**Kick-off: companion robot for nursing homes**

Our customer supplies equipment to nursing homes. Staff there have too little time to sit with residents, so the customer wants a small wheeled companion robot. It reminds people of medicine, makes video calls and plays television on a touchscreen in its chest. Its head turns and nods, and it gestures with two arms. Plan for 1,000 a year.

**Size.** At most 900 mm tall, with a body and base within 380 mm long and 415 mm wide, and 460 mm across the arms. At most 18 kg, so that two carers can lift it easily.

**Running.** 8 hours on a charge at an average of 20 W. The homes' chargers are given: 14.6 V, 3 A, 5.5 x 2.5 mm plug, for a 12.8 V supply.

**Getting about.** Dry rooms with hard floors, wiped down daily. At least 0.4 m/s, up 1:12 ramps and over 10 mm door sills. It must stop short of a stair. It travels by van, and must not tip on the 15° loading ramp, whichever way it faces.

**Company.** Screen of at least 7 inches. Head turning 50° each way and nodding 10° each way, or more. Arms rising at least 150° from hanging.

**Safety.** Residents are frail and curious. A moving arm must give way to 10 N at its tip, and a 50 N tug there in any direction must break nothing. A carer needs an emergency stop that halts the robot within 150 mm, as must loss of power. We will have it assessed to ISO 13482.

**Cost.** Factory cost of €1,400, with tooling written off over three years.

**Means.** We are an ordinary equipment maker with our own assembly, electronics bench and small machine shop. Nearby suppliers cast, print, machine, weld, mould, stamp, extrude, form sheet and tube, cut foam, plate and paint.

**Design reasoning**

**What the home asks of it**

I aim at 800 mm and 15 kg, so the weight is 147 N. Three cases size the base: the 15° van ramp, the 10 mm sill, and a stop before a stair. A fourth, the 50 N tug, sizes the shoulders: an arm's tip lies 162 mm below its axis (172 × cos 20°) and 110 mm outside the nearest bearing, 196 mm away in all, so a pull from the worst direction bends the shaft by 50 × 0.196 = 9.8 N m.

**1. Four points on the floor**

Two driven wheels stand in the toes, 72 mm ahead of the middle and 198 mm apart. Two swivel castors stand in the heels, 103 mm behind the middle. With the 2 kg battery low on the chassis, I estimate the centre of mass at 230 mm high, on the middle. The nearest tipping line is the axle: atan(72/230) = 17°.

A single tail castor is cheaper. Even with the base stretched to the brief's limits (castor 37 mm further back, track 40 mm wider), it leaves only 59 mm when it is turned sideways, or 14°. It loses.

**2. Motors that do not fit end to end**

Gearbox, motor and encoder measure 33 + 57 + 14 = 104 mm, so two need 208 mm plus shafts. The gap between the tyres is 168 mm, and would be 208 mm at the widest base allowed. So one motor lies ahead of the axle and one behind, each driving through a 20:40 toothed belt. The two modules are alike, one turned half round.

- **Torque given:** 0.9 N m × 2, less losses, is 1.7 N m a wheel.
- **Ramp:** 147/12 + 4 N of rolling drag = 16 N, or 0.5 N m a wheel.
- **Sill from rest:** the tyres carry 64% of the weight, 47 N each. 47 × 0.0625 × sin 33° = 1.6 N m. This is the case that sets the 125 mm wheel and the gearing.
- **Speed:** 460°/s on a 62.5 mm radius is 0.5 m/s.
- **Axle:** 47 N × 48 mm, and at the motors' peak the belt's 157 N × 24 mm, give the 10 mm shaft 61 MPa; doubled for notches, that is under half of the 300 or so that C45 steel endures in turning.

**3. Getting the heels over a sill**

A 50 mm castor meeting a 10 mm step needs 53 × 1.33 = 70 N of push, which asks a friction of 0.75 from the tyres. Castors of 80 mm would ask only 0.5, but they stand about 100 mm tall and would need a higher chassis than the 88 mm here. Instead an acetal runner between the castors, 4 mm above the floor, slides up the sill on 1:5 ramps. The castors then meet a step of 4 mm: 53 × 0.65 = 34 N.

**4. Seeing the stair in time**

Braking harder than 9.81 × 72/230 = 3.1 m/s² would lift the castors, so the driver brakes at 2.5 at most. From 0.5 m/s that takes 50 mm, plus 30 mm for a 60 ms delay. Facing down a 1:12 ramp, 9.81 × (72/230 − 1/12) = 2.3 m/s² already lifts the castors, so the driver's limit has to come down to 2, for 93 mm. Two sensors look 30° down through holes over the toes and meet the floor about 140 mm ahead of the tyres. Five more look straight down at nose, heels and tail. Four range sensors look out under the torso's hem.

**5. A skeleton inside loose shells**

Shells that carry the load would save parts, but opening the back would then take the structure apart. I use a 4.76 mm steel chassis, two 19.05 mm square aluminium posts and an aluminium neck plate. A push at ear height that just tips the robot is 147 × 72/607 = 17 N. It bends each post by 4.4 N m at its foot; even if all of that reached the 13 mm screwdriver holes, it would be 4,400/366 mm³ = 12 MPa. A 50 N tug on a raised arm, all on one post, gives 50 × 487/366 = 67 MPa; 6061-T6 yields at 240.

The cost aim decides the hidden metalwork: laser-cut, bent sheet and sawn bar need no tools at 1,000 a year, where a die-cast frame would.

**6. Arms that can be pulled**

An arm hung straight on a servo would put such a tug into the servo's own small bearings. Each arm therefore has a 10 mm shaft in two 6000 bearings 20 mm apart, which see about 9,800/20 = 490 N. The housing is the wheels' own, so one turned part serves four places.

The servo can give 2 N m but is limited to 0.8. Lifting the arm takes under 0.2 N m (0.2 kg at less than 100 mm), and the tip stalls at 0.8/0.162 = 5 N. A 3 mm spring pin drives the arm.

**7. A neck with the leads inside**

Head leads outside the neck would be within reach of fingers, so the neck shaft is hollow, bored 18 mm. It turns in two 6805 bearings. A 0.7 N m, 35 rpm motor drives it 3:1, for 1.8 N m after losses and 60°/s under load. A pin in the gear's slot stops it at 65°.

The nod uses a third servo of the same kind. A 1.1 kg head with its centre 40 mm off the axis would ask 0.43 N m of the 0.8. The head is carried on both sides, so its weight stays off the servo, whose horn only turns it and places it along the axis.

**8. Supply and stopping**

The charger points to a four-cell lithium iron phosphate pack: 12.8 V × 15 Ah = 192 Wh, or 9.6 hours at 20 W. Lead-acid would add about 3 kg and use up the mass limit.

The stop button, or any plug in the charging jack, drops a relay that cuts all motors and servos and leaves the computer running. A second relay lays 3.3 ohm across each wheel motor; 0.4 s later a third shorts them. Both also act when the supply is lost.

**9. Skins**

- **Process:** printing 2,000 large torso halves a year would tie up several machines, and thermoforming gives no bosses or lap seam. The large shells are injection-moulded ABS, 3 mm thick.
- **Seams:** torso and head part at the sides. The openings for collar, shoulders, neck and ears run out at the seam and lean there by 4° or more, so the mould needs no slides for them.
- **Sharing:** flipper, ear and antenna parts serve both sides, which saves tools.
- **Soft and clear parts:** the antennae are TPU and bend when grabbed. The lip of the skull's opening is TPU too. The visor is smoked polycarbonate.

**Making list**

- Moulded: shells, covers, visor, antennae, the skull's two lip halves, two acetal gears
- Laser-cut, most of them bent: chassis, brackets, tray, strap, screen carrier, neck plate, yoke, head frame, service plate, sill runner
- Turned: axles, shafts, housings, neck spacer, nod trunnion; the brass pinion is also hobbed
- Sawn: posts, lens hood. Die-cut: battery pad, screen gasket
- Etched and placed: drive, sensor and head boards
- Bought: motors, servos, belts, pulleys, wheels, castors, bearings, battery, display, computer, camera, loudspeakers, sensors, switches, screws

**Cables**

Sensor leads lie on the chassis in saddles, apart from the motors' leads. Four rubber-lined holes take leads down to wheel motors and toe sensors. Four leads go up the neck with slack for ±60°.

**Assembly**

1. Posts, runner, sensors and battery tray go on the chassis.
2. The skirt goes over the posts; drives, castors and bottom cover follow from below.
3. Shoulders, screen with computer, neck, collar.
4. Chest shell and screen surround, screwed from behind.
5. Drive board and battery from behind, strap from the side.
6. Head, with a lip glued into each half of the skull and its leads passed down the neck; visor last.
7. Back shell, plugged in while it stands off; then the flippers.

For service, the back shell comes off with six screws. With its strap off too, the battery lifts 60 mm and slides out backward. Once the bottom cover is off, a drive drops out from below.

**Check against the brief**

| Target | Verdict |
|---|---|
| Height, mass | Met: 800 mm, 15 kg; ballast and the parts still to come have 3 kg left |
| Body and base; across arms | Met: about 343 × 375 mm; about 412 mm |
| 8 h at 20 W; charger | Met: 9.6 h from a new pack, and 8 h until it has lost a sixth of its capacity; jack and pack suit it |
| 0.4 m/s, 1:12 ramp | Met: 0.5 m/s; 0.5 of 1.7 N m |
| 10 mm sill | To be tested: from rest the tyres need a friction of 0.65, and ballast to 18 kg raises the 1.6 N m a wheel to 1.9, above the steady 1.7, so the motors' short peak of 3 must carry it |
| Stop before a stair | Met driving ahead, for an edge straight across its path: 80 of 140 mm, or 93 with the gentler braking; oblique edges and backing to be tested |
| 15° ramp | To be tested: 17° by estimate |
| Screen | Met: 112 × 178 mm lit, 8.3 inches. Camera, microphones, loudspeakers and Wi-Fi serve calls, television and reminders; their software is still to come |
| Head, arms | Met: ±60°, ±15°; 180° |
| Arm gives way at 10 N | To be tested: it stalls at 5 N, or about 6 where the arm's own weight adds to it, but gear friction resists being pushed back |
| 50 N tug | Missed in the arm's swing: 50 × 0.162 = 8.1 N m meets a servo that gives 2. Each arm needs a joint that lets it go whole, before the gears suffer or the robot tips, and takes it back in one position only. Shaft and bearings hold: 9,300/50 mm³ = 186 MPa at the pin's hole, where C45 yields at 340, and 490 N on bearings rated for 1,960 at rest; hub and bracket are open and have to be worked out |
| Stop within 150 mm | About 100 mm on the level by estimate; to be tested. On a ramp it may creep on until the brakes below are fitted |
| Daily wiping, ISO 13482 | To be tested, the standard once the six changes below are in |
| €1,400 | Not costed; served by untooled sheet, shared housings and shared mouldings. Parts, labour and moulds over 3,000 robots have to be added up before moulds are ordered |

**Trade-offs, and what must change**

- It is no walking aid: 17 N at ear height tips it, and 25 N at the shoulders, half the 50 N tug. It needs a wider stance and low ballast, but they cannot meet every tug: even at 18 kg, one up and across on a raised arm (580 mm above the far tipping line and 206 + 200 mm across from it, 708 mm in all) asks for 50 × 708/177 = 200 mm from the middle to that line. The widest base allowed ends at 207 mm, and the castors must swing inside it, so the arms have to let go first. What a resident's grab asks has to be worked out.
- It has no mechanical brake, so switched off on a ramp it may creep. Each drive needs a spring-applied brake that holds the robot on 1:12 ramps without power, and does not tip it as it grips. When it faces up the 15° van ramp, its weight shifts back by 230 × tan 15° = 62 mm and leaves the tyres a third of it at most, which asks a friction of 0.8 or more; there carers must keep hold of it, which the customer has yet to agree to.
- Nothing is sprung, so on an uneven floor a castor lifts. The castors need sprung seats, stiff enough to keep the 17° of tilt; their travel has to be worked out.
- It has no bumper; a hit shows only in the wheel current. A soft contact edge round the skirt must drop the stop relay, within the brief's width and length. That leaves it 380 − 343 = 37 mm, front and back together, against a stop of about 100 mm, so near people the range sensors must slow the robot until it stops within the edge's give.
- At full nod a plain skull would close its hard edge to about 3 mm from the collar's neck. That edge therefore stands 8 mm further back, and a soft lip, 1.5 mm thick, fills the room and bends from a finger. The hard edge still comes within about 11 mm, less than a finger's thickness, so the servo, which reports its load, turns back once that is 0.3 N m above or below what the head's weight asks, since a finger that carries part of the head lowers the load: 0.3/0.1 = 3 N at the lip. Lip and servo both have to be tested; behind them the servo's torque limit is the last guard.

The model that follows does not have the stance, low ballast, arm joints, brakes, sprung castor seats or contact edge yet. Each of them protects a resident, so we cannot release the robot until all six are in and tested, and the skull's lip and the nod servo's turning back are tested too.

design.py (build123d, millimetres) builds the pieces and their assembly, and ends with product, the parts list, where each made piece names the folder of its shop programs. Its other words: bodies: what moves as one, the first standing still; joins: how the copies of a body hold; joints: a tree, each at 0 in the pose drawn; holds_by: the pair that keeps a setting, or hand, or load; couples: gears, screws, belts and cables; rolls: how it runs on the floor; cables: drawn only; order: each copy with the way it comes from, and how far; show: about six seconds of the product at work; along: threaded on before the wire is fixed; yearly: how many are made in a year; spec: the ratings, loads, sizes and flows of such a product; drives: what moves each axis. Part 1 of 5:

FILE: design.py
"""Nursing-home companion robot: two driven wheels, two flippers, a head that pans and nods, a chest touchscreen."""

import math
from functools import cache

from build123d import *


# ---------------------------------------------------------------- outer form
# The robot faces +x. Each row of a skin is one level: height, reach to the front, to the back and to the side,
# fullness (2 is an ellipse), rise at the front, rise at the back, swell of the toes.
TORSO_ROWS = [
    (95, 148, 150, 173, 2.15, 0, 0, 0),
    (125, 158, 158, 182, 2.15, 0, 0, 0),
    (175, 170, 164, 185, 2.1, 0, 0, 0),
    (240, 172, 159, 179, 2.1, 0, 0, 0),
    (305, 165, 148, 167, 2.1, 0, 0, 0),
    (365, 156, 136, 155, 2.1, -4, -4, 0),
    (415, 149, 126, 143, 2.1, -12, -12, 0),
    (450, 144, 120, 134, 2.15, -19, -19, 0),
    (473, 140, 116, 127, 2.2, -23, -23, 0),
    (487, 137, 113, 122, 2.25, -24, -24, 0),
    (496, 130, 108, 114, 2.3, -24, -24, 0),
    (499, 119, 98, 101, 2.4, -22, -22, 0),
    (501, 100, 82, 84, 2.4, -16, -16, 0),
    (503, 75, 62, 62, 2.2, -8, -8, 0),
    (505, 40, 35, 35, 2, 0, 0, 0),
]
SKIRT_ROWS = [
    (12, 159, 170, 187, 2.2, 0, 0, 12),
    (32, 158, 169, 186, 2.2, 0, 4, 13),
    (50, 157, 168, 185, 2.2, 2, 12, 13),
    (65, 157, 167, 184, 2.2, 7, 22, 12),
    (78, 156, 166, 183, 2.2, 15, 33, 6),
    (89, 155, 165, 182, 2.15, 25, 44, 0),
    (98, 155, 163, 180, 2.15, 33, 52, 0),
    (104, 151, 159, 176, 2.15, 34, 53, 0),
    (105, 143, 151, 168, 2.15, 31, 48, 0),
    (108, 131, 139, 156, 2.15, 28, 43, 0),
    (114, 112, 118, 136, 2.15, 23, 38, 0),
    (132, 80, 85, 95, 2.1, 12, 22, 0),
    (156, 40, 40, 45, 2, 0, 0, 0),
]
COLLAR_ROWS = [
    (458, 123, 101, 104, 2.35, 0, 0, 0),
    (481, 122, 100, 102, 2.35, -12, -12, 0),
    (496, 121, 99, 101, 2.35, -20, -20, 0),
    (502, 117, 95, 97, 2.35, -20, -20, 0),
    (502, 107, 87, 89, 2.3, -17, -17, 0),
    (499, 93, 79, 79, 2.2, -12, -12, 0),
    (495, 78, 70, 70, 2.1, -6, -6, 0),  # dished under the head, to leave a finger room at full nod
    (492, 66, 62, 62, 2, -2, -2, 0),
    (491, 55, 53, 53, 2, 0, 0, 0),
    (492, 40, 40, 40, 2, 0, 0, 0),
    (494, 22, 22, 22, 2, 0, 0, 0),
]
HEAD_ROWS = [
    (517, 20, 20, 20, 2, 0, 0, 0),
    (518, 52, 49, 48, 2, 0, 0, 0),
    (524, 84, 79, 79, 2.05, 0, 0, 0),
    (540, 112, 105, 105, 2.1, 0, 0, 0),
    (567, 131, 121, 120, 2.1, 0, 0, 0),
    (600, 137, 126, 124, 2.1, 0, 0, 0),
    (633, 133, 122, 120, 2.1, 0, 0, 0),
    (664, 119, 110, 108, 2.1, 0, 0, 0),
    (691, 96, 89, 88, 2.05, 0, 0, 0),
    (711, 68, 64, 63, 2, 0, 0, 0),
    (724, 38, 36, 36, 2, 0, 0, 0),
    (727, 8, 8, 8, 2, 0, 0, 0),
]
WALL = 3  # torso, skirt and head
TRIM_WALL = 2  # small mouldings
SEAM = 0.3  # gap that shows between two shells
DRAFT = math.tan(math.radians(1))
SHUT_OFF = 4  # degrees by which an opening's edge leans where it runs out at a shell's seam, so that the mould's halves shut on a slope
COVE, TRIM_COVE = WALL / 2, TRIM_WALL / 2  # radii of inside corners: the smaller in small mouldings and in acute corners
HEM_Z, HEM_REACH, HEM_RISE_FRONT, HEM_RISE_BACK = 108, 156, 36, 52
HEM_DROP = 0.6  # the hem runs out straight to the seam and ends so much lower, which gives it that slope
TOE_ANGLE, TOE_SPREAD = 45, 44  # middle and half width of a toe's swell, in degrees from straight ahead
HEEL_SHARE = 0.6  # the heels swell less than the toes


def level(rows, at):
    """The row at a place between 0 and len(rows) - 1, faired by a cubic B-spline."""
    beyond = lambda a, b: [2 * p - q for p, q in zip(a, b)]
    padded = [beyond(rows[0], rows[1]), *rows, beyond(rows[-1], rows[-2])]
    k = min(max(math.floor(at), 0), len(rows) - 2)
    t = at - k
    weights = ((1 - t) ** 3, 3 * t**3 - 6 * t * t + 4, -3 * t**3 + 3 * t * t + 3 * t + 1, t**3)
    return [sum(w * v for w, v in zip(weights, column)) / 6 for column in zip(*padded[k:k + 4])]


def spot(row, angle):
    """The point of a row at an angle from straight ahead."""
    z, front, back, side, n, rise_front, rise_back, toe = row
    c, s = math.cos(math.radians(angle)), math.sin(math.radians(angle))
    reach, rise = (front, rise_front) if c > 0 else (back, rise_back)
    r = (abs(c / reach) ** n + abs(s / side) ** n) ** (-1 / n)
    off_toe = (math.degrees(math.atan2(abs(s), abs(c))) - TOE_ANGLE) / TOE_SPREAD
    swell = toe * (1 if c > 0 else HEEL_SHARE) * max(0, 1 - off_toe**2) ** 2
    return Vector((r + swell) * c, (r + swell) * s, z + rise * (r * c / reach) ** 2)


def under(rows, at, angle, depth):
    """The point that lies a depth under the skin, square to it."""
    around = spot(level(rows, at), angle + 0.1) - spot(level(rows, at), angle - 0.1)
    upward = spot(level(rows, at + 0.01), angle) - spot(level(rows, at - 0.01), angle)
    return spot(level(rows, at), angle) - around.cross(upward).normalized() * depth


SKINS = {  # rows, points round a section, and the angle at which a section starts
    "torso front": (TORSO_ROWS, 24, 180), "torso rear": (TORSO_ROWS, 24, 0), "head front": (HEAD_ROWS, 16, 180),
    "head rear": (HEAD_ROWS, 16, 0), "skirt": (SKIRT_ROWS, 40, 180), "collar": (COLLAR_ROWS, 24, 180),
}


@cache
def skin(name, depth=0.0):
    """The solid inside a skin, or inside a face that lies a depth under it."""
    rows, count, start = SKINS[name]
    steps, sections = 3 * (len(rows) - 1), []
    for i in range(steps + 1):
        points = [under(rows, i / 3, start + 360 * k / count, depth) for k in range(count)]
        if i in (0, steps):
            z = sum(p.Z for p in points) / count
            points = [Vector(p.X, p.Y, z) for p in points]
        sections.append(Wire([Edge.make_spline(points, periodic=True, parameters=list(range(count + 1)))]))
    return Solid.make_loft(sections)


def block(x0, x1, y0, y1, z0, z1):
    return Solid.make_box(x1 - x0, y1 - y0, z1 - z0, Plane((x0, y0, z0)))


def slab(x0, x1):
    """All the room between two planes across the robot."""
    return block(x0, x1, -400, 400, -50, 900)


def peg(at, way, d, length, slope=DRAFT / 1.6):
    """A round boss or cored hole: d across where it starts, and opening by its draft along the way."""
    plane = Plane(origin=at, z_dir=way)
    return Solid.make_cone(d / 2, d / 2 + slope * length, length, plane) if slope else Solid.make_cylinder(d / 2, length, plane)


def taper(at, way, across, w, h, length, slope=DRAFT, r=0):
    """A rib or pocket: w by h where it starts, w lying across, and opening by its draft along the way."""
    plane, wires = Plane(origin=at, x_dir=across, z_dir=way), []
    for s in (0, length):
        face = Face.make_rect(w + 2 * slope * s, h + 2 * slope * s)
        face = face.fillet_2d(r + slope * s, face.vertices()) if r else face
        wires.append(plane.offset(s) * face.outer_wire())
    return Solid.make_loft(wires, ruled=True)


def plan(row, inset, z):
    """The outline of a row seen from above, drawn in by inset, at a height."""
    flat = (z, row[1] - inset, row[2] - inset, row[3] - inset, row[4], 0, 0, row[7])
    return Wire([Edge.make_spline([spot(flat, 175 + 10 * k) for k in range(36)], periodic=True, parameters=list(range(37)))])


def loop(points):
    """A closed curve through points."""
    points = [Vector(p) for p in points]

    def slope(k):
        before, after = points[k] - points[k - 1], points[k + 1] - points[k]
        return (before.normalized() * after.length + after.normalized() * before.length).normalized()

    return Wire([Edge.make_spline(points, [slope(0), slope(-1)], periodic=True, scale=False)])


def polar(r, angle):
    return r * math.cos(math.radians(angle)), r * math.sin(math.radians(angle))


def both(*points):
    """Points (x, y) and their twins on the other side of the robot."""
    return [(x, side * y) for x, y in points for side in (1, -1)]


def pairs(*points):
    """Points (y, z) and their twins on the other side of the robot."""
    return [(side * y, z) for y, z in points for side in (1, -1)]


def corners(w, h, x=0, y=0):
    return [(x + i * w / 2, y + k * h / 2) for i in (1, -1) for k in (1, -1)]


def circle_of(d, count, start=45):
    return [polar(d / 2, start + 360 * k / count) for k in range(count)]


AHEAD, BEHIND, LEFT, RIGHT, UP, DOWN = (1, 0, 0), (-1, 0, 0), (0, 1, 0), (0, -1, 0), (0, 0, 1), (0, 0, -1)
ON_FLOOR = (Align.CENTER, Align.CENTER, Align.MIN)

# ---------------------------------------------------------------- stock and fasteners
PLATE_T, FORK_T, BRACKET_T, TRAY_T = 4.76, 3.04, 2.66, 1.52  # steel sheet
NECK_PLATE_T, PANEL_T = 3.04, 2.28  # aluminium sheet
BOARD_T = 1.6
TIGHT, PIN_TIGHT = 0.01, 0.03  # interference of the bearings' inner rings, and of the stop pin
SLIP = 0.02  # the outer rings slide into H7 bores; inner rings, pulleys and couplers slide over the shafts' ends
CLEAR_M3, CLEAR_M4, CLEAR_M5 = 3.4, 4.5, 5.5
CLINCH_M3, CLINCH_M4, STANDOFF_HOLE = 4.2, 5.4, 4.2  # holes for self-clinching nuts and standoffs
WASHER_M3, WASHER_M4 = (3.2, 7, 0.5), (4.3, 9, 0.8)
INSERT_D, INSERT_L, INSERT_BOSS = 5, 8, 9.6  # M4 heat-set inserts
PILOT, PILOT_BOSS, FRAME_BOSS = 2.3, 6.2, 7.5  # for 2.9 tapping screws
SMALL_PILOT, SMALL_BOSS = 1.7, 5  # for 2.2 tapping screws
WELL_D, WELL_BOSS, WELL_FLOOR = 8, 12, 3  # screw wells of the rear shells

# ---------------------------------------------------------------- base
# The robot stands on four rigid points: two driven wheels in the toes and two castors in the heels. Its centre of mass lies 72 behind the axle
# and 80 or more ahead of the castors, so it stands on a slope of 17 degrees, and over three fifths of its weight are on the tyres as it drives ahead.
WHEEL_D, WHEEL_W, WHEEL_X, TRACK = 125, 30, 72, 198
AXLE_Z = WHEEL_D / 2
CHASSIS_Z = 88
CHASSIS_TOP = CHASSIS_Z + PLATE_T
WHEEL_SLOT, WHEEL_MID = (116, 36), 43  # room round a tyre, and its middle from the drive bracket
WHEEL_NOTCH = (WHEEL_X - 63, (TRACK - WHEEL_SLOT[1]) / 2, (TRACK + WHEEL_SLOT[1]) / 2)  # in the chassis: back, inner and outer edge
WHEEL_ARCH = (76, TRACK + 42, 12)  # the skirt's deck is cut back over the tyres, under the torso
CHASSIS_OUTLINE = [(151, 36), (142, WHEEL_NOTCH[1]), WHEEL_NOTCH[:2], WHEEL_NOTCH[::2], (76, WHEEL_NOTCH[2]), (76, 148), (36, 171), (-36, 171), (-108, 143), (-144, 99), (-160, 50)]
DRIVE_Y = TRACK / 2 - WHEEL_MID  # inner face of a drive bracket
DRIVE_BRACKET_X, DRIVE_BRACKET_FOOT, DRIVE_BRACKET_DROP = (-34, 68), DRIVE_Y + 24, 26
DRIVE_SCREWS = [(-27, DRIVE_Y + 15), (62, DRIVE_Y + 15)]
BELT_PITCH, BELT_W, MOTOR_TEETH, AXLE_TEETH, BELT_CENTRES = 3, 9, 20, 40, 47  # HTD 186-3M-9
PULLEY_AT, PULLEY_HUB, PULLEY_FACE, PULLEY_FLANGE = 5, 7.5, 10.3, 1.2
CASTOR_X, CASTOR_Y, CASTOR_SPACER = -103, 75, (6.4, 12)
CASTORS = dict(zip(("left", "right"), both((CASTOR_X, CASTOR_Y))))
RUNNER_T, RUNNER_GAP, RUNNER_SLOPE, RUNNER_SOLE, RUNNER_ENDS, RUNNER_TOP, RUNNER_KNEE = 9.53, 4, 1 / 5, (-105, -125), (-65, -163), (-92, -152), 24
RUNNER_SCREWS = [(-126, 0), (-143, 0)]
SENSOR_WAY, MOTOR_WAY, GROMMET_HOLE, GROMMET_BORE = (56, 134), (BELT_CENTRES, -DRIVE_Y - 12), 16, 12
# Saddles keep the leads off the tyres, and the sensors' leads apart from the motors'
MOTOR_SADDLE, TYRE_SADDLE, SENSOR_SADDLE, SADDLE = (-30, 88), (WHEEL_X, MOTOR_WAY[1]), (0, 100), (10, 32)
SKIRT_Z = 18
SKIRT_BOSSES = both((141, 20), (0, 163), (-150, 20))
COVER_Z, COVER_END, COVER_POSTS = SKIRT_Z + 1, -48, both((28, 146), (-32, 130)) + [(WHEEL_X + 14, 0)]  # the cover shuts the drives in, and ends ahead of the castors
# Step sensors. Two look out through the pair of holes over each toe, and see the floor 140 ahead of the tyres: a stop from 0.5 m/s takes 80 at most.
# Five look down through the chassis at nose, heels and tail, 55 ahead of a reversing castor: the robot backs at 0.2 m/s, and then stops within 32.
STEP_SENSOR, STEP_LENS_D, STEP_LENS_L, STEP_LENSES = (8, 22, 6), 5, 8, both((0, 7))
STEP_SEATS = {"nose": (145, 0, 0), "left heel": (-103, 134, 120), "right heel": (-103, -134, 60), "left tail": (-151, 44, 0), "right tail": (-151, -44, 180)}  # x, y, turn
SENSOR_BOARD, SENSOR_BOARD_X = (42, 96), 70
SENSOR_BOARD_HOLES = corners(34, 88)
# Range sensors stand on the skirt and look ahead and behind through the gap under the hem: x, y and height of their seats
RANGE_SEATS = [(139, 50, 136), (139, -50, 136), (-140, 62, 151), (-140, -62, 151)]
SENSOR, SENSOR_EARS, SENSOR_EAR_T, LENS_D = (12, 14, 6), 22, 1.6, 4
BATTERY, BATTERY_X, BATTERY_LIFT = (151, 98, 95), -42, 60  # it lifts over the skirt's rim and comes out backward between the posts
PAD_T, PAD_FITTED = 6, 4  # the strap squeezes the foam by a third
PAD, PAD_HOLE = (146, 94, 3), 10
TRAY_SCREWS = corners(100, 56, BATTERY_X)
STRAP_W, STRAP_X, STRAP_END = 24, -18, 72
STRAP_SCREWS = both((STRAP_X, 64))
TOE_OUTLINE = [(22, 20.5), (56, 20.5), (86, 21), (102, 24), (91, 38), (58, 57), (18, 68), (-22, 69), (-55, 61), (-74, 44), (-72, 28), (-45, 23), (-12, 21.2)]
TOE_T, TOE_GLUE, TOE_PEGS, TOE_PEG_D = 1.9, 0.2, [(35, 42), (-35, 42)], 3
BROW_OUTLINE, BROW_T = [(116, 14), (105, 42), (70, 68), (20, 83), (-26, 84), (-63, 74), (-85, 50), (-92, 14)], 0.8  # the skirt is raised round each toe
BROW_EYES, BROW_DIP, BROW_SENSOR_DEPTH = (18, 76.5), 30, 12  # middle of the pair of holes in each brow, how far they look down, and their sensor's seat under the skin

# Bearing housing of wheels and shoulders, along its own axis from the flange's face
HOUSING_D, HOUSING_L, HOUSING_FLANGE, HOUSING_FLANGE_T = 32, 33, 48, 6
HOUSING_HOLES = [polar(20, angle) for angle in (30, 150, 210, 330)]
HOUSING_SPIGOT, HOUSING_SPIGOT_L, HOUSING_LIP = 28, 2, 22
SHAFT_D, SHAFT_COLLAR, SHAFT_FLAT, SHAFT_TAP = 10, 13, 9, 10.5
BEARING_OD, BEARING_W, BEARING_AT = 26, 8, (-9, -29)  # 6000-2RS
SEAT_L, SEAT_LEAD = BEARING_W + 0.5, 0.5  # only the seats beside the collar have the press size; a cone leads up to each
AXLE_ENDS, SHOULDER_ENDS = (-30, 48), (-43, 32)
AXLE_FLATS, SHOULDER_FLATS = [(3, AXLE_ENDS[1])], [(3, SHOULDER_ENDS[1]), (SHOULDER_ENDS[0], -33)]
CROSS_PIN, CROSS_PIN_L, CROSS_PIN_AT = 3, 24, 14  # a spring pin, 3.3 across until it is driven in, turns the flipper; the flat only clocks it

# ---------------------------------------------------------------- torso
POST, POST_X, POST_Y, POST_ACCESS = 19.05, -42, 70, 13
POST_SCREWS = both((POST_X - 5, POST_Y), (POST_X + 5, POST_Y))
SHOULDER_Z, SHOULDER_HOLE = 418, 60
SHOULDER_Y, SERVO_Y, SHOULDER_BRACKET_H, SHOULDER_SCREWS = 100, 40.6, 50, (-15, 15)
SCOOP_Y, SCOOP_Z, SCOOP_R = 296, 391, 177
TORSO_WELLS, TORSO_JOINT_X = pairs((113, 459), (160, 243), (162, 146)), 28
LINING_Z = 180  # a level at which the inside of chest and back is bare
LAP = 2.6  # the front shells' lip reaches so far into the rear ones
SCREEN_TILT = 13.5
SCREEN = Plane((125, 0, 313), LEFT, (math.cos(math.radians(SCREEN_TILT)), 0, math.sin(math.radians(SCREEN_TILT))))
DISPLAY, DISPLAY_LIT, DISPLAY_DEPTH, VESA = (132, 210, 11), (112, 178), 22, 75
SURROUND, SURROUND_R, SURROUND_T, SURROUND_OPENING = (171, 262), 22, 1.8, (122, 198)
GASKET_T, GASKET_FITTED = 2, 1.4  # the surround squeezes the foam by 30%
DISPLAY_R, OPENING_R = 8, 4
SCREEN_WINDOW, SCREEN_WINDOW_Z = (162, 250), 320  # in the chest, under the surround's rim
SURROUND_BOSSES = corners(145, 110)
SONAR_Z, SONAR_EYES, SONAR_D, SONAR_EARS, MIC_Z = 459, 24, 9, 42, 468
CARRIER_X, CARRIER_W, CARRIER_WING, CARRIER_FOOT = 120, 162, 206, 44
CARRIER_FEET, CARRIER_TOP, CARRIER_HEAD = both((103, 29)), both((48, 46)), 56
LOWER_BOSSES, UPPER_BOSSES, UPPER_TAB_X = pairs((95, 208)), pairs((92, 449)), 74  # where the front shell meets the frame
COMPUTER_HOLES, COMPUTER_RISE = corners(49, 58), 8
DRIVE_BOARD, DRIVE_BOARD_Z, BOARD_RISE = (150, 110), 317, 8
DRIVE_BOARD_HOLES = corners(2 * POST_Y, 100)
SERVICE_X, SERVICE_Z, SERVICE_PLATE, SERVICE_WINDOW = -128, 240, (108, 48), (86, 32)
SERVICE_SCREWS, SWITCH_Y, JACK_Y = corners(97, 37), 22, -22
STOP_AT, STOP_DISH, STOP_FLARE = (-102, 45, 428), 36, math.tan(math.radians(30))  # behind the left shoulder, its whole head proud of the skin
VENTS, VENT = range(340, 381, 10), (70, 3)

FLIPPER_Y, FLIPPER_LEAN, FLIPPER_POSE = 146, 20, 7
FLIPPER_L, FLIPPER_W, FLIPPER_TOP, FLIPPER_EGG = 204, 139, 32, 0.06
FLIPPER_ROWS = [(0, 0), (0.02, 2), (0.09, 4), (0.25, 6.3), (0.5, 8.6), (0.75, 10.2), (1, 11)]  # share of the way from rim to ring, height
FLIPPER_RING_AT, FLIPPER_RING_D, FLIPPER_CAP_D, FLIPPER_SEAT = 37.5, 84, 70, 7.5
RING_GATE_R, RING_GATE_GROOVE = FLIPPER_RING_D / 2 - 3, (2.4, 0.6)  # a groove in the seat takes the stub of the ring's gate, however the ring is turned
FLIPPER_HUB_D, FLIPPER_HUB_Y, FLIPPER_BACK_T, FLIPPER_PEGS = 50, 110, 3.2, circle_of(50, 3, 30)

# ---------------------------------------------------------------- neck
NECK_Z = 460
NECK_TOP = NECK_Z + NECK_PLATE_T
NECK_OUTLINE = [(100, 100), (44, 100), (30, 84), (-58, 84), (-74, 56)]
NECK_HOUSING_D, NECK_HOUSING_L, NECK_HOUSING_FLANGE, NECK_HOUSING_T, NECK_HOUSING_PCD, NECK_LIP = 42, 26, 55, 8, 48, 34.6
NECK_BEARING, NECK_SPACER_L, NECK_SPACER_D, NECK_SPACER_BORE = (25, 37, 7), 10, 28.2, 25.2  # 6805-ZZ
NECK_FLOAT = 0.2  # end play of the outer rings under the neck plate
NECK_BORE, NECK_GEAR_SEAT, NECK_GEAR_FLAT, NECK_TUBE, NECK_FLANGE, NECK_FLANGE_T, NECK_PCD = 18, 28, 12.7, 31, 54, 6, 45
NECK_SHAFT_Z = (432, 539)
MODULE, PINION_TEETH, NECK_TEETH, SENSOR_TEETH, BACKLASH = 1, 20, 60, 30, 0.1
PINION_X, POT_X = -MODULE * (PINION_TEETH + NECK_TEETH) / 2, MODULE * (SENSOR_TEETH + NECK_TEETH) / 2
PINION_Z, PINION_HUB_D, PINION_HUB_L, PINION_W, PINION_BORE = 467, 16, 7, 8, 6.02
GEAR_Z, GEAR_HUB_L, GEAR_W, GEAR_WEB = 470, 11.5, 7, 2.5
GEAR_GATES, GEAR_GATE_PIP = circle_of(39, 3, 180), 2.4  # pips under the neck gear's web carry its gates, clear of the circlip
PAN_RANGE, PAN_STOP, STOP_PIN, STOP_PIN_L = 60, 65, 4, 26
COLLAR_Z, COLLAR_NECK_D, COLLAR_NECK_Z, COLLAR_BOSSES = 466, 62, 526, both((54, 68), (-62, 40))
COLLAR_WALL, COLLAR_ROOT_Z, COLLAR_BLEND = 2.5, 491.5, 14

# ---------------------------------------------------------------- head
NOD_Z, NOD_RANGE = 607, 15
SKULL_SLOT, SHIELD_R, SHIELD_RISE = (140, 66), 80, 17  # the slot's width is that of its ends
SKULL_LIP, SKULL_LIP_GLUE = (8, 6, 1.5), 0.2  # the slot's soft lip: how far it reaches past the skull's hard edge, how far it is glued under the skull, and its thickness
NOD_STOP, NOD_BRACKET_Y, NOD_BRACKET_W, NOD_SHELF_W = 16, 57.5, 24, 36  # carries the left pivot; the head frame meets its shelf at each stop
NOD_LUG, NOD_LUG_Z, NOD_LUG_SCREWS = (35, 14), 560.5, (-9, -29)
TRUNNION_D, TRUNNION_L, TRUNNION_FLANGE, TRUNNION_FLANGE_T, TRUNNION_COLLAR, TRUNNION_COLLAR_L, TRUNNION_PILOT = 5.97, 11.2, 23, 2.5, 9, 4.8, (7.95, 0.5)
NOD_PIVOT_L = 25  # only the servo's horn places the head along its axis: the left bush has 1.2 of end play, the right one 5
YOKE_Z, YOKE_Y, YOKE_W = NECK_SHAFT_Z[1] + TRIM_WALL, 28.7, 44
FRAME_X, FRAME_Y, FRAME_H, FRAME_SCREWS, HORN_PCD = 68, 50.5, 50, corners(70, 34, 0, NOD_Z), 16
HEAD_WELLS, HEAD_JOINT_X = pairs((89, 670), (74, 539)), 22
FACE_X = 80  # floor of the visor's pocket
VISOR_OUTLINE = [(0, 668), (38, 661), (62, 643), (76, 615), (82, 586), (75, 564), (48, 554), (0, 551)]
VISOR_R, VISOR_X = 98, 38
VISOR_PEGS = pairs((70, 575), (63, 624))
HEAD_BOARD, HEAD_BOARD_Z, FACE_RISE = (116, 50), 594, 5
HEAD_BOARD_HOLES = corners(108, 42)
CAMERA_Z, CAMERA_HOLES, CAMERA_HOLDER, CAMERA_LENS = 640, corners(28, 28), 7, (14, 22)
PLINTH, PLINTH_H = 35, 14  # brings the lens close to the visor, ahead of the eyes' lamps
CAMERA_X = FACE_X + PLINTH_H + FACE_RISE
HOOD_D, HOOD_L, HOOD_MITRE = 22, 21, 20  # a foam sleeve round the lens, squeezed by the visor, shuts the eyes' light out
FACE_WINDOWS, FACE_WINDOW = pairs((31, 634)), 16  # cable ways
HEAD_VENT_Z, HEAD_VENTS = 648, (-14, -7, 0, 7, 14)
BAND_W, BAND_END_Z, BAND_T = 52, 644, 1.6
BAND_PIN, BAND_PIN_AT, BAND_PIN_TIP, BAND_RIB_Y = 3.5, 44.5, 108.5, 116.5  # a pin of each ear ring locks the headband to the skull
ANTENNA_ROW, ANTENNA_LEAN, ANTENNA_L, ANTENNA_D, ANTENNA_T, STEM_D, ANTENNA_FOOT = 9.04, 30, 74, 50, 9, 10, 9
EAR_D, EAR_CAP_D, EAR_HOLE, EAR_FLOOR, EAR_CREST = 105, 74, 72, 122.5, 128
EAR_SCREWS, EAR_PEGS, EAR_STANDOFF = circle_of(60, 3, 90), circle_of(62, 3, 30), 60
# Lamp and loudspeaker plug into the head frame, in sight of each ear's opening: x and z from the nod axis, and the number of ways
EAR_SOCKETS, EAR_SOCKET_PITCH, EAR_SOCKET_H, EAR_SOCKET_ENDS = {"lamp": (27, 17, 2), "speaker": (28, 3, 3)}, 2.5, 6, (-6, 10)
GRILLE_PITCH, GRILLE_HOLE, GRILLE_R = 4.6, 2.2, 27.5

PEG_D, PEG_SOCKET_HOLE, PEG_SOCKET_BORE = 3, 5, 2.6  # caps and visor push into rubber sockets
LAMP_BORE, BARB_D, BARB_AT = 3.9, 10.8, -4.3  # an antenna's foot snaps through band and skull
SONAR_X, MIC_X, MIC_D, MIC_L, SPEAKER_D, DISPLAY_PLUG, DISPLAY_WAY = 127, 131, 4, 3, 50, (0, 76), 25
POT_SHAFT, POT_L, POT_FLAT, POT_BUSH, POT_TAB = 6, 25, 4.5, 7, 7.8


# ---------------------------------------------------------------- sockets, in their boards' coordinates
DRIVE_SOCKETS = {
    "right wheel": (-51, -47), "battery": (-34, -47), "sensors": (35, -47), "left wheel": (51, -47),
    "left flipper": (-56, 47), "nod": (-40, 47), "head": (-24, 47), "pan": (-2, 47), "angle": (14, 47), "sonar": (27, 47), "computer": (43, 47), "right flipper": (58, 47),
    "charger": (-66, -10), "switch": (-66, 10), "stop": (-66, 34),
}
SWITCH_SOCKET_PEGS = both((3.2, 6.2))  # Mega-Fit, two ways
SENSOR_SOCKETS = {
    "left toe": (16, 30), "left range": (16, 15), "nose": (16, 0), "right range": (16, -15), "right toe": (16, -30),
    "left rear": (-16, 30), "sonar": (-16, 12), "drive board": (-16, -10), "right rear": (-16, -30),
}
HEAD_SOCKETS = {
    "supply": (-31, 19), "sound": (31, 19), "left lamp": (18, 19), "right lamp": (-18, 19), "left speaker": (43, 19), "right speaker": (-43, 19),
}

# ---------------------------------------------------------------- catalogue sizes of bought units
# Wheel gear motor
DRIVE_D = 36  # gearbox diameter
DRIVE_MOTOR = 35.8  # motor diameter
DRIVE_GEAR = 33  # gearbox length, longer with each stage
DRIVE_CAN = 57  # motor length behind it
DRIVE_ENC = 14  # encoder's length behind the motor, without its plug; 0 without one
DRIVE_SHAFT = 8  # shaft diameter
DRIVE_FLAT = 7  # shaft thickness at the flat
DRIVE_CUT = 15  # length of the flat
DRIVE_E = 20  # shaft length from the front face
DRIVE_BOSS = 22  # centring boss diameter
DRIVE_BH = 2.5  # centring boss height
DRIVE_PCD = 28  # bolt circle
DRIVE_N = 4  # tapped holes
DRIVE_MS = 3  # thread of the holes
DRIVE_DEEP = 7  # depth of the holes

# Pan gear motor
PAN_D = 37  # gearbox diameter
PAN_GEARS = 26.5  # gearbox length
PAN_CAN = 34.5  # motor diameter
PAN_CAN_L = 30.8  # motor length behind the gearbox
PAN_OFF = 7  # shaft from the gearbox's middle
PAN_SHAFT = 6  # shaft diameter
PAN_FLAT = 5.5  # shaft over its flat
PAN_SHAFT_L = 21  # shaft's end from the front
PAN_FLAT_L = 12  # length of the flat
PAN_BOSS = 12  # boss round the shaft, diameter
PAN_BOSS_H = 6  # boss height
PAN_RING = 31  # circle of the six M3 threads, diameter
PAN_ENCODER = 13  # length of the encoder, 0 without

# Servo
SERVO_CL = 40.4  # case length
SERVO_W = 20  # case width
SERVO_EARS = 54.5  # length over the ears
SERVO_ET = 2.5  # ear thickness
SERVO_HX = 49.5  # pitch of the ear holes along the case
SERVO_HY = 10  # pitch of the ear holes across the case; 0 if one hole an ear
SERVO_HOLE = 4.4  # ear hole
SERVO_UP = 10  # case top above the ears' underside
SERVO_DOWN = 26.7  # case bottom below the ears' underside
SERVO_AX = 10.1  # output's axis from the nearer end of the case
SERVO_BOSS = 13  # collar round the output, diameter
SERVO_BH = 1.6  # collar's height
SERVO_GEAR = 10  # second round cover beside the collar, diameter
SERVO_SPLINE = 5.9  # output spline's outer diameter
SERVO_TEETH = 25  # spline teeth
SERVO_SH = 3.8  # spline's height above the collar
SERVO_SCREW = 3  # horn screw's thread
SERVO_LIMIT = 0.8  # torque limit in N m, stored in each servo: it gives way to a hand, and nips with 25 N at most
SERVO_WIRE = 1.3  # width of one wire in the flat lead

# Castor
CASTOR_D = 50  # wheel diameter
CASTOR_W = 20  # tread width
CASTOR_H = 70  # total height, floor to plate top
CASTOR_PL = 60  # plate length
CASTOR_PW = 60  # plate width
CASTOR_PT = 2  # plate thickness
CASTOR_HX = 48  # bolt holes apart, along the plate's length
CASTOR_HY = 48  # bolt holes apart, along its width
CASTOR_HOLE = 6.2  # bolt hole
CASTOR_OFF = 23  # axle behind the swivel axis
CASTOR_HUB = 25  # hub length, between the fork's legs
CASTOR_AXLE = 6  # axle bolt
CASTOR_T = 2  # fork sheet thickness
CASTOR_RACE = 40  # diameter of the swivel bearing
CASTOR_RH = 8  # height of the swivel bearing

# Nod bush
BUSH_BORE = 6  # shaft diameter
BUSH_OD = 8  # housing bore
BUSH_L = 4  # length in all, flange included
BUSH_FLANGE = 12  # flange diameter
BUSH_T = 1  # flange thickness
BUSH_CH = 0.5  # length of the lead-in outside

# Bore circlip
BORE_CLIP_T = 1.2  # ring thickness
BORE_CLIP_LUG = 4.7  # height of the lugs, across the ring
BORE_CLIP_B = 2.8  # ring's width opposite the gap
BORE_CLIP_HOLE = 2  # plier holes
BORE_CLIP_GROOVE = 27.2  # groove diameter
BORE_CLIP_GAP = 5.3  # gap between the lugs, fitted

# Shaft circlip
SHAFT_CLIP_T = 1.2  # ring thickness
SHAFT_CLIP_LUG = 4.4  # height of the lugs, across the ring
SHAFT_CLIP_B = 3  # ring's width opposite the gap
SHAFT_CLIP_HOLE = 2  # plier holes
SHAFT_CLIP_WIDE = 4  # width of a lug, along the ring
SHAFT_CLIP_GROOVE = 23.9  # groove diameter
SHAFT_CLIP_GAP = 4.2  # gap between the lugs, fitted

# Gear circlip
GEAR_CLIP_T = 1.5  # ring thickness
GEAR_CLIP_LUG = 4.7  # height of the lugs, across the ring
GEAR_CLIP_B = 3.2  # ring's width opposite the gap
GEAR_CLIP_HOLE = 2  # plier holes
GEAR_CLIP_WIDE = 4  # width of a lug, along the ring
GEAR_CLIP_GROOVE = 26.6  # groove diameter
GEAR_CLIP_GAP = 4.2  # gap between the lugs, fitted

# Stop button
STOP_D = 16  # threaded body in the hole
STOP_COLLAR = 20  # collar diameter
STOP_COLLAR_H = 5  # collar height
STOP_HEAD = 30  # mushroom head diameter
STOP_HEAD_H = 14  # head height
STOP_RISE = 27  # head's top above the panel, without a key
STOP_TRAVEL = 4  # travel to the latch
STOP_KEY_D = 0  # lock barrel in the head, 0 for twist release
STOP_PANEL = WALL  # panel thickness that it is drawn for
STOP_MAX_PANEL = 3.5  # thickest panel
STOP_NUT = 20  # fixing ring diameter
STOP_NUT_H = 4  # fixing ring height
STOP_DEEP = 28  # depth behind the panel's front, without solder tabs
STOP_BLOCK_W = 8.8  # width of one contact block
STOP_BLOCK_L = 17.8  # length of the contact blocks
STOP_BLOCKS = 2  # contact blocks side by side
STOP_SCREW = 0  # head of a terminal screw, turned from behind (0: solder tabs)
STOP_TERM_W = 2.8  # solder tab's width (0: screw terminals)
STOP_TERM_T = 0.5  # solder tab's thickness
STOP_TERM_L = 6  # solder tab's length

# Charging jack
JACK_PIN = 2.45  # centre pin
JACK_MOUTH = 6.3  # opening for the plug
JACK_FLANGE = 13.8  # flange diameter
JACK_FLANGE_H = 2  # flange height
JACK_NECK = 12  # major diameter of the neck's thread
JACK_FLATS = 11  # across the neck's two flats
JACK_LEN = 14  # neck length behind the panel's front
JACK_DEEP = 10  # depth that the plug enters
JACK_PANEL = PANEL_T  # panel thickness as drawn
JACK_NUT = 14  # nut, across flats
JACK_NUT_H = 4.3  # nut height
JACK_TAGS = [[0, 0], [0, -4], [0, 4]]  # solder tags, as [x, y]: centre pin, sleeve, switch
JACK_TAG = [2.2, 0.4, 4.5]  # tag: width, thickness, length

# Main switch
SWITCH_HOLE = 20  # hole in the panel
SWITCH_BEZEL = 23  # bezel's diameter
SWITCH_LIP = 2  # bezel's height above the panel
SWITCH_PANEL_MIN = 2.2  # the wings as sprung behind the plate: where they start
SWITCH_PANEL_MAX = 3  # and where they are widest
SWITCH_DEPTH = 14  # body behind the panel's front, without terminals
SWITCH_BALL = 16.6  # rocker's diameter
SWITCH_TIP = 10  # rocker's tilt to either side
SWITCH_TABS = [(0, -3.5), (0, 3.5)]  # terminals' places
SWITCH_TAB = 4.8  # terminals' width
SWITCH_TAB_T = 0.8  # terminals' thickness
SWITCH_TAB_L = 8  # terminals' length


# ================================================================ mouldings
def spun(*points):
    """A solid of revolution about z through corners (r, z); a corner (r, z, radius) is rounded."""
    face = Face(Wire.make_polygon([(p[0], 0, p[1]) for p in points]))
    for r, z, radius in (p for p in points if len(p) == 3):
        face = face.fillet_2d(radius, [face.vertices().sort_by_distance((r, 0, z))[0]])
    return Solid.revolve(face, 360, Axis.Z)


def reach(shape, at, way):
    """How far it is from a point to a shape's face along a way."""
    runs = [(point - Vector(at)).dot(Vector(way)) for point, _ in shape.find_intersection_points(Axis(at, way))]
    return min(run for run in runs if run > 0)


def inside_corners(part, face):
    """The edges of a face at which a wall, boss or rib rises from it."""
    own, found = {edge: edge for edge in face.edges()}, []
    for other in part.faces():
        for edge in (own[e] for e in other.edges() if e in own and other != face):
            middle = edge @ 0.5
            if face.normal_at(middle).cross(other.normal_at(middle)).dot(edge % 0.5) < -0.2:
                found.append(edge)
    return found


def face_hit(part, at, way):
    """The first face that lies along a way from a point."""
    return part.faces().sort_by_distance(Vector(at) + Vector(way) * reach(part, at, way))[0]


def rounded_end(solid, way, radius):
    """A solid with the edge rounded round its flat end that lies furthest along a way."""
    return solid.fillet(radius, solid.faces().sort_by(Axis((0, 0, 0), way))[-1].edges())


def seam_notch(side, centre, r, lean=SHUT_OFF):
    """An opening in the edge of the front (1) or rear (-1) shell: a round end about x = centre, whose sides spread toward the seam."""
    x, y = polar(r, 90 - lean)
    return spread_to_seam(side, Edge.make_three_point_arc((centre + side * x, -y), (centre + side * r, 0), (centre + side * x, y)), lean)


def spread_to_seam(side, end, lean=SHUT_OFF):
    """The face between an opening's end, drawn from right to left, and a line beyond the seam."""
    right, left, beyond = end @ 0, end @ 1, 2 * LAP
    half = left.Y + (side * left.X + beyond) * math.tan(math.radians(lean))
    sides = Wire.make_polygon([left, (-side * beyond, half, left.Z), (-side * beyond, -half, left.Z), right], close=False)
    return Face(Wire([end, *sides.edges()]))


def insert_hole(at, way, depth):
    """The seat of a heat-set insert, cored on toward the wall."""
    r, seat = INSERT_D / 2, INSERT_L + 0.5
    depth = max(depth, seat + 1)
    return Plane(origin=at, z_dir=way) * spun((0, -1), (r, -1), (r, seat), (r - (depth - seat) * DRAFT / 1.6, depth), (0, depth))


def boss_rib(x, y, z, way, toward):
    """The rib that ties a long boss to the wall beside it."""
    out = Vector(0, *toward).normalized()
    return taper(Vector(x, y, z) + out * 30, way, out, 60, 1.1, 110, DRAFT / 1.8)


def screw_well(x, y, z):
    """The room for a screw that goes in from behind and bears WELL_FLOOR behind x."""
    return [peg((x - WELL_FLOOR, y, z), BEHIND, WELL_D, 160), peg((x + 1, y, z), BEHIND, CLEAR_M4, WELL_FLOOR + 2, 0)]


def lapped(shell, middle, side):
    """The front (1) or rear (-1) half of a shell, with its half of the lap seam."""
    if side > 0:
        return shell - slab(-400, -LAP) - (slab(-LAP - 1, SEAM) - middle)
    return shell - slab(0, 400) - (slab(-LAP - SEAM, 1) & middle)


@cache
def under_hem():
    """All that lies under the torso's lower edge, which rises to the front and the back."""
    far = 1.5 * HEM_REACH
    with BuildPart() as under_it:
        with BuildSketch(Plane.XZ):
            with BuildLine():
                for x, rise in ((far, 2.25 * HEM_RISE_FRONT), (-far, 2.25 * HEM_RISE_BACK)):
                    start, bend, end = Vector(0, HEM_Z), Vector(x / 2, HEM_Z + 1), Vector(x, HEM_Z + rise)
                    t = math.sqrt(HEM_DROP / (rise - 2))  # where the straight run touches the curve
                    before, after = start + (bend - start) * t, bend + (end - bend) * t
                    curve = Bezier(before + (after - before) * t, after, end)
                    Line((0, HEM_Z - HEM_DROP), curve @ 0)
                    Line(end, (x, 0))
                Line((far, 0), (-far, 0))
            make_face()
        extrude(amount=far, both=True)
    return under_it.part


@cache
def torso_form(side, depth=0.0):
    """The torso with a scoop under each flipper, for the front (1) or rear (-1) shell."""
    start = 20
    scoops = [peg((-side * start, y, z), (side, 0, 0), 2 * (SCOOP_R + depth - start * DRAFT), 220, DRAFT) for y, z in pairs((SCOOP_Y, SCOOP_Z))]
    whole = skin("torso front" if side > 0 else "torso rear", depth)
    return (whole & slab(*sorted((-side * start / 2, side * 400)))) - scoops


def torso_openings(side):
    """Hem, collar opening and shoulder holes of the front (1) or rear (-1) shell."""
    row = (COLLAR_Z - 1, *(size + 1 for size in COLLAR_ROWS[1][1:4]), COLLAR_ROWS[1][4], 0, 0, 0)
    end = Edge.make_spline([spot(row, 90 - side * angle) for angle in range(170, 5, -5)])
    collar = Solid.extrude(spread_to_seam(side, end), (0, 0, 60))
    shoulder = Plane.XZ.offset(200) * Pos(0, SHOULDER_Z) * seam_notch(side, 0, SHOULDER_HOLE / 2, 2 * SHUT_OFF)  # the scoop's own slope takes half of this lean
    return [under_hem(), collar, Solid.extrude(shoulder, (0, 400, 0))]


def lining_corners(shell, way, bosses):
    """The inside corners between a torso shell's walls. Those of its bosses stay lean, so that the skin does not sink over them."""
    near = lambda edge: any(math.dist(at[1:], tuple(edge @ 0.5)[1:]) < 20 for at in bosses)
    return [edge for edge in inside_corners(shell, face_hit(shell, (0, 0, LINING_Z), way)) if not near(edge)]


def make_torso_front():
    bosses = [(TORSO_JOINT_X, y, z) for y, z in TORSO_WELLS] + [(CARRIER_X, y, z) for y, z in LOWER_BOSSES] + [(UPPER_TAB_X, y, z) for y, z in UPPER_BOSSES]
    sonar_ears = [(SONAR_X, y, z) for y, z in pairs((SONAR_EARS / 2, SONAR_Z))]
    with BuildPart() as inside:
        add([peg(at, AHEAD, INSERT_BOSS, 100) for at in bosses])
        add([boss_rib(TORSO_JOINT_X + 2, y, z, AHEAD, (y, 0)) for y, z in TORSO_WELLS])
        add([peg(at, AHEAD, SMALL_BOSS, 20) for at in sonar_ears])
        add([insert_hole(at, AHEAD, 100) for at in bosses], mode=Mode.SUBTRACT)
        add(torso_form(1, WALL / 2), mode=Mode.INTERSECT)
    with BuildPart() as shell:
        add(lapped(torso_form(1) - torso_form(1, WALL), torso_form(1, WALL / 2 + 0.1), 1))
        add(torso_openings(1), mode=Mode.SUBTRACT)
        add(inside.part)
        add([peg(at, AHEAD, SMALL_PILOT, 8, 0) for at in sonar_ears], mode=Mode.SUBTRACT)
        add(taper((108, 0, SCREEN_WINDOW_Z), AHEAD, LEFT, *SCREEN_WINDOW, 70, DRAFT, 18), mode=Mode.SUBTRACT)
        add([peg((SONAR_X, y, z), AHEAD, SONAR_D, 30, DRAFT) for y, z in pairs((SONAR_EYES / 2, SONAR_Z))], mode=Mode.SUBTRACT)
        add([peg((SONAR_X - 8, y, z), AHEAD, MIC_D + 0.1, 30, 0) for y, z in pairs((SONAR_EYES / 2, MIC_Z))], mode=Mode.SUBTRACT)
        fillet(lining_corners(shell.part, AHEAD, bosses + sonar_ears), COVE)  # round the scoops
    return shell.part


def make_torso_rear():
    def recess(grow):
        w, h = (size + 2 * (COVE + grow) for size in SERVICE_PLATE)
        return rounded_end(taper((SERVICE_X + grow, 0, SERVICE_Z), BEHIND, LEFT, w, h, 50, 5 * DRAFT, 6 + grow), AHEAD, COVE + grow)

    service_bosses = [(SERVICE_X + 9, y, SERVICE_Z + z) for y, z in SERVICE_SCREWS]
    dish = lambda grow: rounded_end(peg(Vector(STOP_AT) + (grow, 0, 0), BEHIND, STOP_DISH + grow, 30, STOP_FLARE), AHEAD, COVE + grow)
    wells = [(TORSO_JOINT_X, y, z) for y, z in TORSO_WELLS]
    with BuildPart() as inside:
        add(dish(WALL))
        add([peg(at, BEHIND, WELL_BOSS, 120) for at in wells])
        add([boss_rib(-LAP - 3, y, z, BEHIND, (y, 0)) for y, z in TORSO_WELLS])
        add(recess(WALL))
        add([peg(at, BEHIND, PILOT_BOSS, 8) for at in service_bosses])
        add(torso_form(-1, WALL / 2) + slab(0, TORSO_JOINT_X + 1), mode=Mode.INTERSECT)
    with BuildPart() as shell:
        add(lapped(torso_form(-1) - torso_form(-1, WALL), torso_form(-1, WALL / 2 - 0.1), -1))
        add(torso_openings(-1), mode=Mode.SUBTRACT)
        add(inside.part)
        add([cut for y, z in TORSO_WELLS for cut in screw_well(TORSO_JOINT_X, y, z)], mode=Mode.SUBTRACT)
        add(dish(0), mode=Mode.SUBTRACT)  # seat of the stop button
        add(peg(STOP_AT, AHEAD, STOP_D + 0.2, WALL, 0), mode=Mode.SUBTRACT)
        add(recess(0), mode=Mode.SUBTRACT)  # service recess
        add(taper((SERVICE_X + 4, 0, SERVICE_Z), BEHIND, LEFT, *SERVICE_WINDOW, 6, 3 * DRAFT, 4), mode=Mode.SUBTRACT)
        add([peg(at, BEHIND, PILOT, 10, 0) for at in service_bosses], mode=Mode.SUBTRACT)
        add([taper((-110, 0, z), BEHIND, LEFT, *VENT, 50, DRAFT, 1) for z in VENTS], mode=Mode.SUBTRACT)
        fillet(lining_corners(shell.part, BEHIND, wells), COVE)  # round scoops, dish and recess
    return shell.part


def make_screen_surround():
    """In the screen's frame: z out of the glass, y up it."""
    chest = lambda depth: SCREEN.to_local_coords(skin("torso front", depth))

    def funnel(grow, z):
        sections = []
        for height in (z, 56):
            out = height - GASKET_FITTED
            side, top, bottom = (half + slope * out + grow * math.hypot(1, slope) for half, slope in ((SURROUND_OPENING[0] / 2, 0.6), (SURROUND_OPENING[1] / 2, 0.52), (SURROUND_OPENING[1] / 2, 1.3)))
            face = Face.make_rect(2 * side, top + bottom)
            sections.append(Pos(0, (top - bottom) / 2, height) * face.fillet_2d(OPENING_R + grow + 0.6 * out, face.vertices()).outer_wire())
        return Solid.make_loft(sections, ruled=True)

    with BuildPart() as bosses:
        add([peg((x, y, -DISPLAY_DEPTH), UP, INSERT_BOSS, 55) for x, y in SURROUND_BOSSES])
        add([insert_hole((x, y, -DISPLAY_DEPTH), UP, DISPLAY_DEPTH + 22) for x, y in SURROUND_BOSSES], mode=Mode.SUBTRACT)
        add(chest(-SURROUND_T / 2), mode=Mode.INTERSECT)
        add(funnel(TRIM_WALL / 2, 0), mode=Mode.SUBTRACT)
    with BuildPart() as surround:
        with BuildSketch(Plane.XY.offset(-15)):
            RectangleRounded(*SURROUND, SURROUND_R)
        extrude(amount=80)
        add(chest(-0.2), mode=Mode.SUBTRACT)  # the rim lies on the chest
        add(funnel(TRIM_WALL, GASKET_FITTED))
        add(chest(-SURROUND_T), mode=Mode.INTERSECT)
        add(funnel(0, 0), mode=Mode.SUBTRACT)
        fillet(inside_corners(surround.part, face_hit(surround.part, (SURROUND[0] / 2 - 2, 0, 0), UP)), SURROUND_T / 2)  # behind the rim
        add(bosses.part)
    return surround.part


RANGE_PLACES = [Pos(x, y, z) * Rot(0, 0, 180 * (x < 0)) for x, y, z in RANGE_SEATS]
STEP_PLACES = {name: Pos(x, y, CHASSIS_TOP) * Rot(0, 0, turn) for name, (x, y, turn) in STEP_SEATS.items()}


def sensor_ears(places):
    """Where the ears of sensors lie on their bosses."""
    return [(place * Pos(x, y)).position for place in places for x, y in both((0, SENSOR_EARS / 2))]


def step_lenses(places):
    """Where the lenses of step sensors stand."""
    return [(place * Pos(x, y)).position for place in places for x, y in STEP_LENSES]


@cache
def brow_eyes(side):
    """The frame of the pair of holes over a toe, on the skin: their sensor looks along -z."""
    s, z = BROW_EYES
    start, outward = (Vector(v).rotate(Axis.Z, side * TOE_ANGLE) for v in ((0, side * s, z), AHEAD))
    return Pos(start + outward * reach(skin("skirt", -BROW_T), start, outward)) * Rot(0, 0, side * TOE_ANGLE) * Rot(0, BROW_DIP - 90, 0)


def skirt_holes():
    """Holes drilled in the skirt for the toes' pegs and the step sensors' lenses: start, way, diameter, depth."""
    starts = [(Vector(210, s, z).rotate(Axis.Z, angle), Vector(BEHIND).rotate(Axis.Z, angle)) for angle in (TOE_ANGLE, -TOE_ANGLE) for s, z in TOE_PEGS]
    pegs = [(at + way * (reach(skin("skirt", -BROW_T), at, way) - 1), way, TOE_PEG_D + 0.5, 3 * WALL) for at, way in starts]
    return pegs + [(at, Plane(brow_eyes(side)).z_dir, STEP_LENS_D + 0.1, 5 * WALL) for side in (1, -1) for at in step_lenses([brow_eyes(side) * Pos(0, 0, -WALL)])]

def brow(side):
    """The raised arch round a toe."""
    arch = Edge.make_spline([Vector(100, side * s, z) for s, z in BROW_OUTLINE])
    prism = Solid.extrude(Face(Wire([arch, Edge.make_line(arch @ 1, arch @ 0)])), (120, 0, 0))
    return prism.rotate(Axis.Z, side * TOE_ANGLE) & skin("skirt", -BROW_T)


def make_skirt(drilled=True):
    room = skin("skirt", WALL)
    bosses = [(x, y, CHASSIS_TOP) for x, y in SKIRT_BOSSES]
    with BuildPart() as inside:
        add([peg(at, UP, INSERT_BOSS, 70) for at in bosses])
        add(skin("skirt", WALL / 2), mode=Mode.INTERSECT)
    with BuildPart() as skirt:
        add(skin("skirt"))
        add([brow(1), brow(-1)])
        split(bisect_by=Plane.XY.offset(SKIRT_Z))
        add(room, mode=Mode.SUBTRACT)
        add(Solid.extrude(Face(plan(SKIRT_ROWS[9], 0, CHASSIS_Z)), (0, 0, 100)), mode=Mode.SUBTRACT)
        with BuildSketch(Plane.XY.offset(HEM_Z)):
            with Locations((WHEEL_X, 0)):
                RectangleRounded(*WHEEL_ARCH)
        extrude(amount=40, mode=Mode.SUBTRACT)
        add(inside.part)
        add([insert_hole(at, UP, reach(room, at, UP) - 1) for at in bosses], mode=Mode.SUBTRACT)
        for at in sensor_ears(RANGE_PLACES):  # bosses on the deck
            add(peg(at, DOWN, SMALL_BOSS, reach(skin("skirt", WALL / 2), at, DOWN), DRAFT))
            add(peg(at, DOWN, SMALL_PILOT, reach(room, at, DOWN) + 1, 0), mode=Mode.SUBTRACT)
        if drilled:
            add([peg(*hole, 0) for hole in skirt_holes()], mode=Mode.SUBTRACT)
    return skirt.part


def make_toe_cap_left():
    """Turned so that it looks along x."""
    foot = lambda depth: skin("skirt", depth - BROW_T).rotate(Axis.Z, -TOE_ANGLE)
    with BuildPart() as cap:
        extrude(Face(loop([(100, y, z) for y, z in TOE_OUTLINE])), amount=120, dir=AHEAD)
        add(foot(-TOE_T), mode=Mode.INTERSECT)
        add(foot(-TOE_GLUE), mode=Mode.SUBTRACT)
        for s, z in TOE_PEGS:
            add(peg((reach(foot(-TOE_GLUE), (0, s, z), AHEAD) - 4, s, z), AHEAD, TOE_PEG_D, 4.8))
    return cap.part


def make_toe_cap_right():
    return mirror(make_toe_cap_left(), Plane.XZ)


def make_bottom_cover():
    low, floor = COVER_Z, COVER_Z + WALL
    with BuildPart() as cover:
        add(Solid.extrude(Face(plan(SKIRT_ROWS[1], WALL + 1.5, low)), (0, 0, WALL)))
        split(bisect_by=Plane.YZ.offset(COVER_END))
        for x, length in ((COVER_END + 4, 340), (WHEEL_X, TRACK)):  # ribs
            add(taper((x, 0, floor + 8), DOWN, AHEAD, 1.6, length, 9))
        for y in (TRACK / 2, -TRACK / 2):  # wheel wells
            add(taper((WHEEL_X, y, floor + 10), DOWN, AHEAD, WHEEL_SLOT[0] + 4, WHEEL_SLOT[1] + 4, 11, DRAFT, 6))
            add(taper((WHEEL_X, y, floor + 11), DOWN, AHEAD, *WHEEL_SLOT, 16, -DRAFT, 4), mode=Mode.SUBTRACT)
        for x, y in COVER_POSTS:
            add(peg((x, y, CHASSIS_Z), DOWN, WELL_BOSS + 1, CHASSIS_Z - floor + 1, DRAFT))
            add(peg((x, y, CHASSIS_Z - WELL_FLOOR), DOWN, WELL_D + 1, CHASSIS_Z, DRAFT), mode=Mode.SUBTRACT)
            add(peg((x, y, CHASSIS_Z), DOWN, CLEAR_M4, 5, 0), mode=Mode.SUBTRACT)
        with BuildSketch():
            with Locations((STEP_SEATS["nose"][0] - 8, 0)):  # nothing lies in the nose sensor's sight
                RectangleRounded(40, 32, 5, align=(Align.MIN, Align.CENTER))
        extrude(amount=floor + 1, mode=Mode.SUBTRACT)
    return cover.part


def collar_neck(depth):
    """The collar's neck with the blend at its root, or the room a depth under them."""
    r, root, foot = COLLAR_NECK_D / 2 - depth, COLLAR_ROOT_Z - depth, COLLAR_NECK_D / 2 + COLLAR_BLEND + 2
    return spun((0, root - 8), (foot, root - 8), (foot, root - 0.5), (r + (COLLAR_NECK_Z - root) * DRAFT, root, COLLAR_BLEND + depth), (r, COLLAR_NECK_Z), (0, COLLAR_NECK_Z))


def make_collar():
    room = skin("collar", COLLAR_WALL)
    bosses = [(x, y, NECK_TOP) for x, y in COLLAR_BOSSES]
    with BuildPart() as inside:
        add([peg(at, UP, INSERT_BOSS, 50) for at in bosses])
        add(skin("collar", 1.2), mode=Mode.INTERSECT)
    with BuildPart() as collar:
        add(skin("collar"))
        split(bisect_by=Plane.XY.offset(COLLAR_Z))
        add(collar_neck(0))
        add(room, mode=Mode.SUBTRACT)
        add(collar_neck(COLLAR_WALL), mode=Mode.SUBTRACT)
        add(inside.part)
        add([insert_hole(at, UP, reach(room, at, UP) - 1) for at in bosses], mode=Mode.SUBTRACT)
    return collar.part


def flipper_outline(share, z, inset=0.0):
    """An outline between the flipper's egg-shaped rim (share 0) and the edge of its ring (1); the axis passes through the origin."""
    points = []
    for k in range(16):
        c, s = polar(1, 22.5 * k)
        rim = Vector((FLIPPER_W / 2 - inset) * s * (1 - FLIPPER_EGG * c), FLIPPER_TOP - FLIPPER_L / 2 + (FLIPPER_L / 2 - inset) * c, z)
        ring = Vector((FLIPPER_RING_D / 2 + 1) * s, (FLIPPER_RING_D / 2 + 1) * c - FLIPPER_RING_AT, z)
        points.append(rim + (ring - rim) * share)
    return Wire([Edge.make_spline(points, periodic=True, parameters=list(range(17)))])


def make_flipper_shell():
    width, depth = RING_GATE_GROOVE
    inner, outer = RING_GATE_R - width / 2, RING_GATE_R + width / 2
    with BuildPart() as room:
        add(Solid.make_loft([flipper_outline(share, z - TRIM_WALL, TRIM_WALL) for share, z in FLIPPER_ROWS]))
        add(peg((0, -FLIPPER_RING_AT, FLIPPER_SEAT - TRIM_WALL), UP, FLIPPER_RING_D + 2 * TRIM_WALL, 10, DRAFT), mode=Mode.SUBTRACT)
    with BuildPart() as shell:
        add(Solid.make_loft([flipper_outline(*row) for row in FLIPPER_ROWS]))
        add(room.part, mode=Mode.SUBTRACT)
        add(peg((0, -FLIPPER_RING_AT, FLIPPER_SEAT), UP, FLIPPER_RING_D, 10, DRAFT), mode=Mode.SUBTRACT)
        with Locations((0, -FLIPPER_RING_AT, FLIPPER_SEAT)):
            add(spun((inner - depth, 0), (inner, -depth), (outer, -depth), (outer + depth, 0)), mode=Mode.SUBTRACT)
        with BuildSketch():  # under the cap: its peg holes and the way to the end screw
            with Locations(*[(x, y - FLIPPER_RING_AT) for x, y in FLIPPER_PEGS]):
                Circle(PEG_SOCKET_HOLE / 2)
            with Locations((0, -2.4)):
                Circle(5.8)
        extrude(amount=FLIPPER_SEAT + 1, mode=Mode.SUBTRACT)
    return shell.part


def push_peg(x, y, length):
    """A peg that is straight where its rubber socket grips it under z = 0, and drafted above."""
    r = PEG_D / 2
    return Pos(x, y) * spun((0, -3.8), (r - 0.5, -3.8), (r, -2.8), (r, 0), (r + length * DRAFT / 1.6, length), (0, length))


def d_shape(d, flat):
    """A round of diameter d with a flat that far from its middle, toward +x."""
    with BuildSketch() as shape:
        Circle(d / 2)
        with Locations((flat + d / 2, 0)):
            Rectangle(d, d, mode=Mode.SUBTRACT)
    return shape.sketch
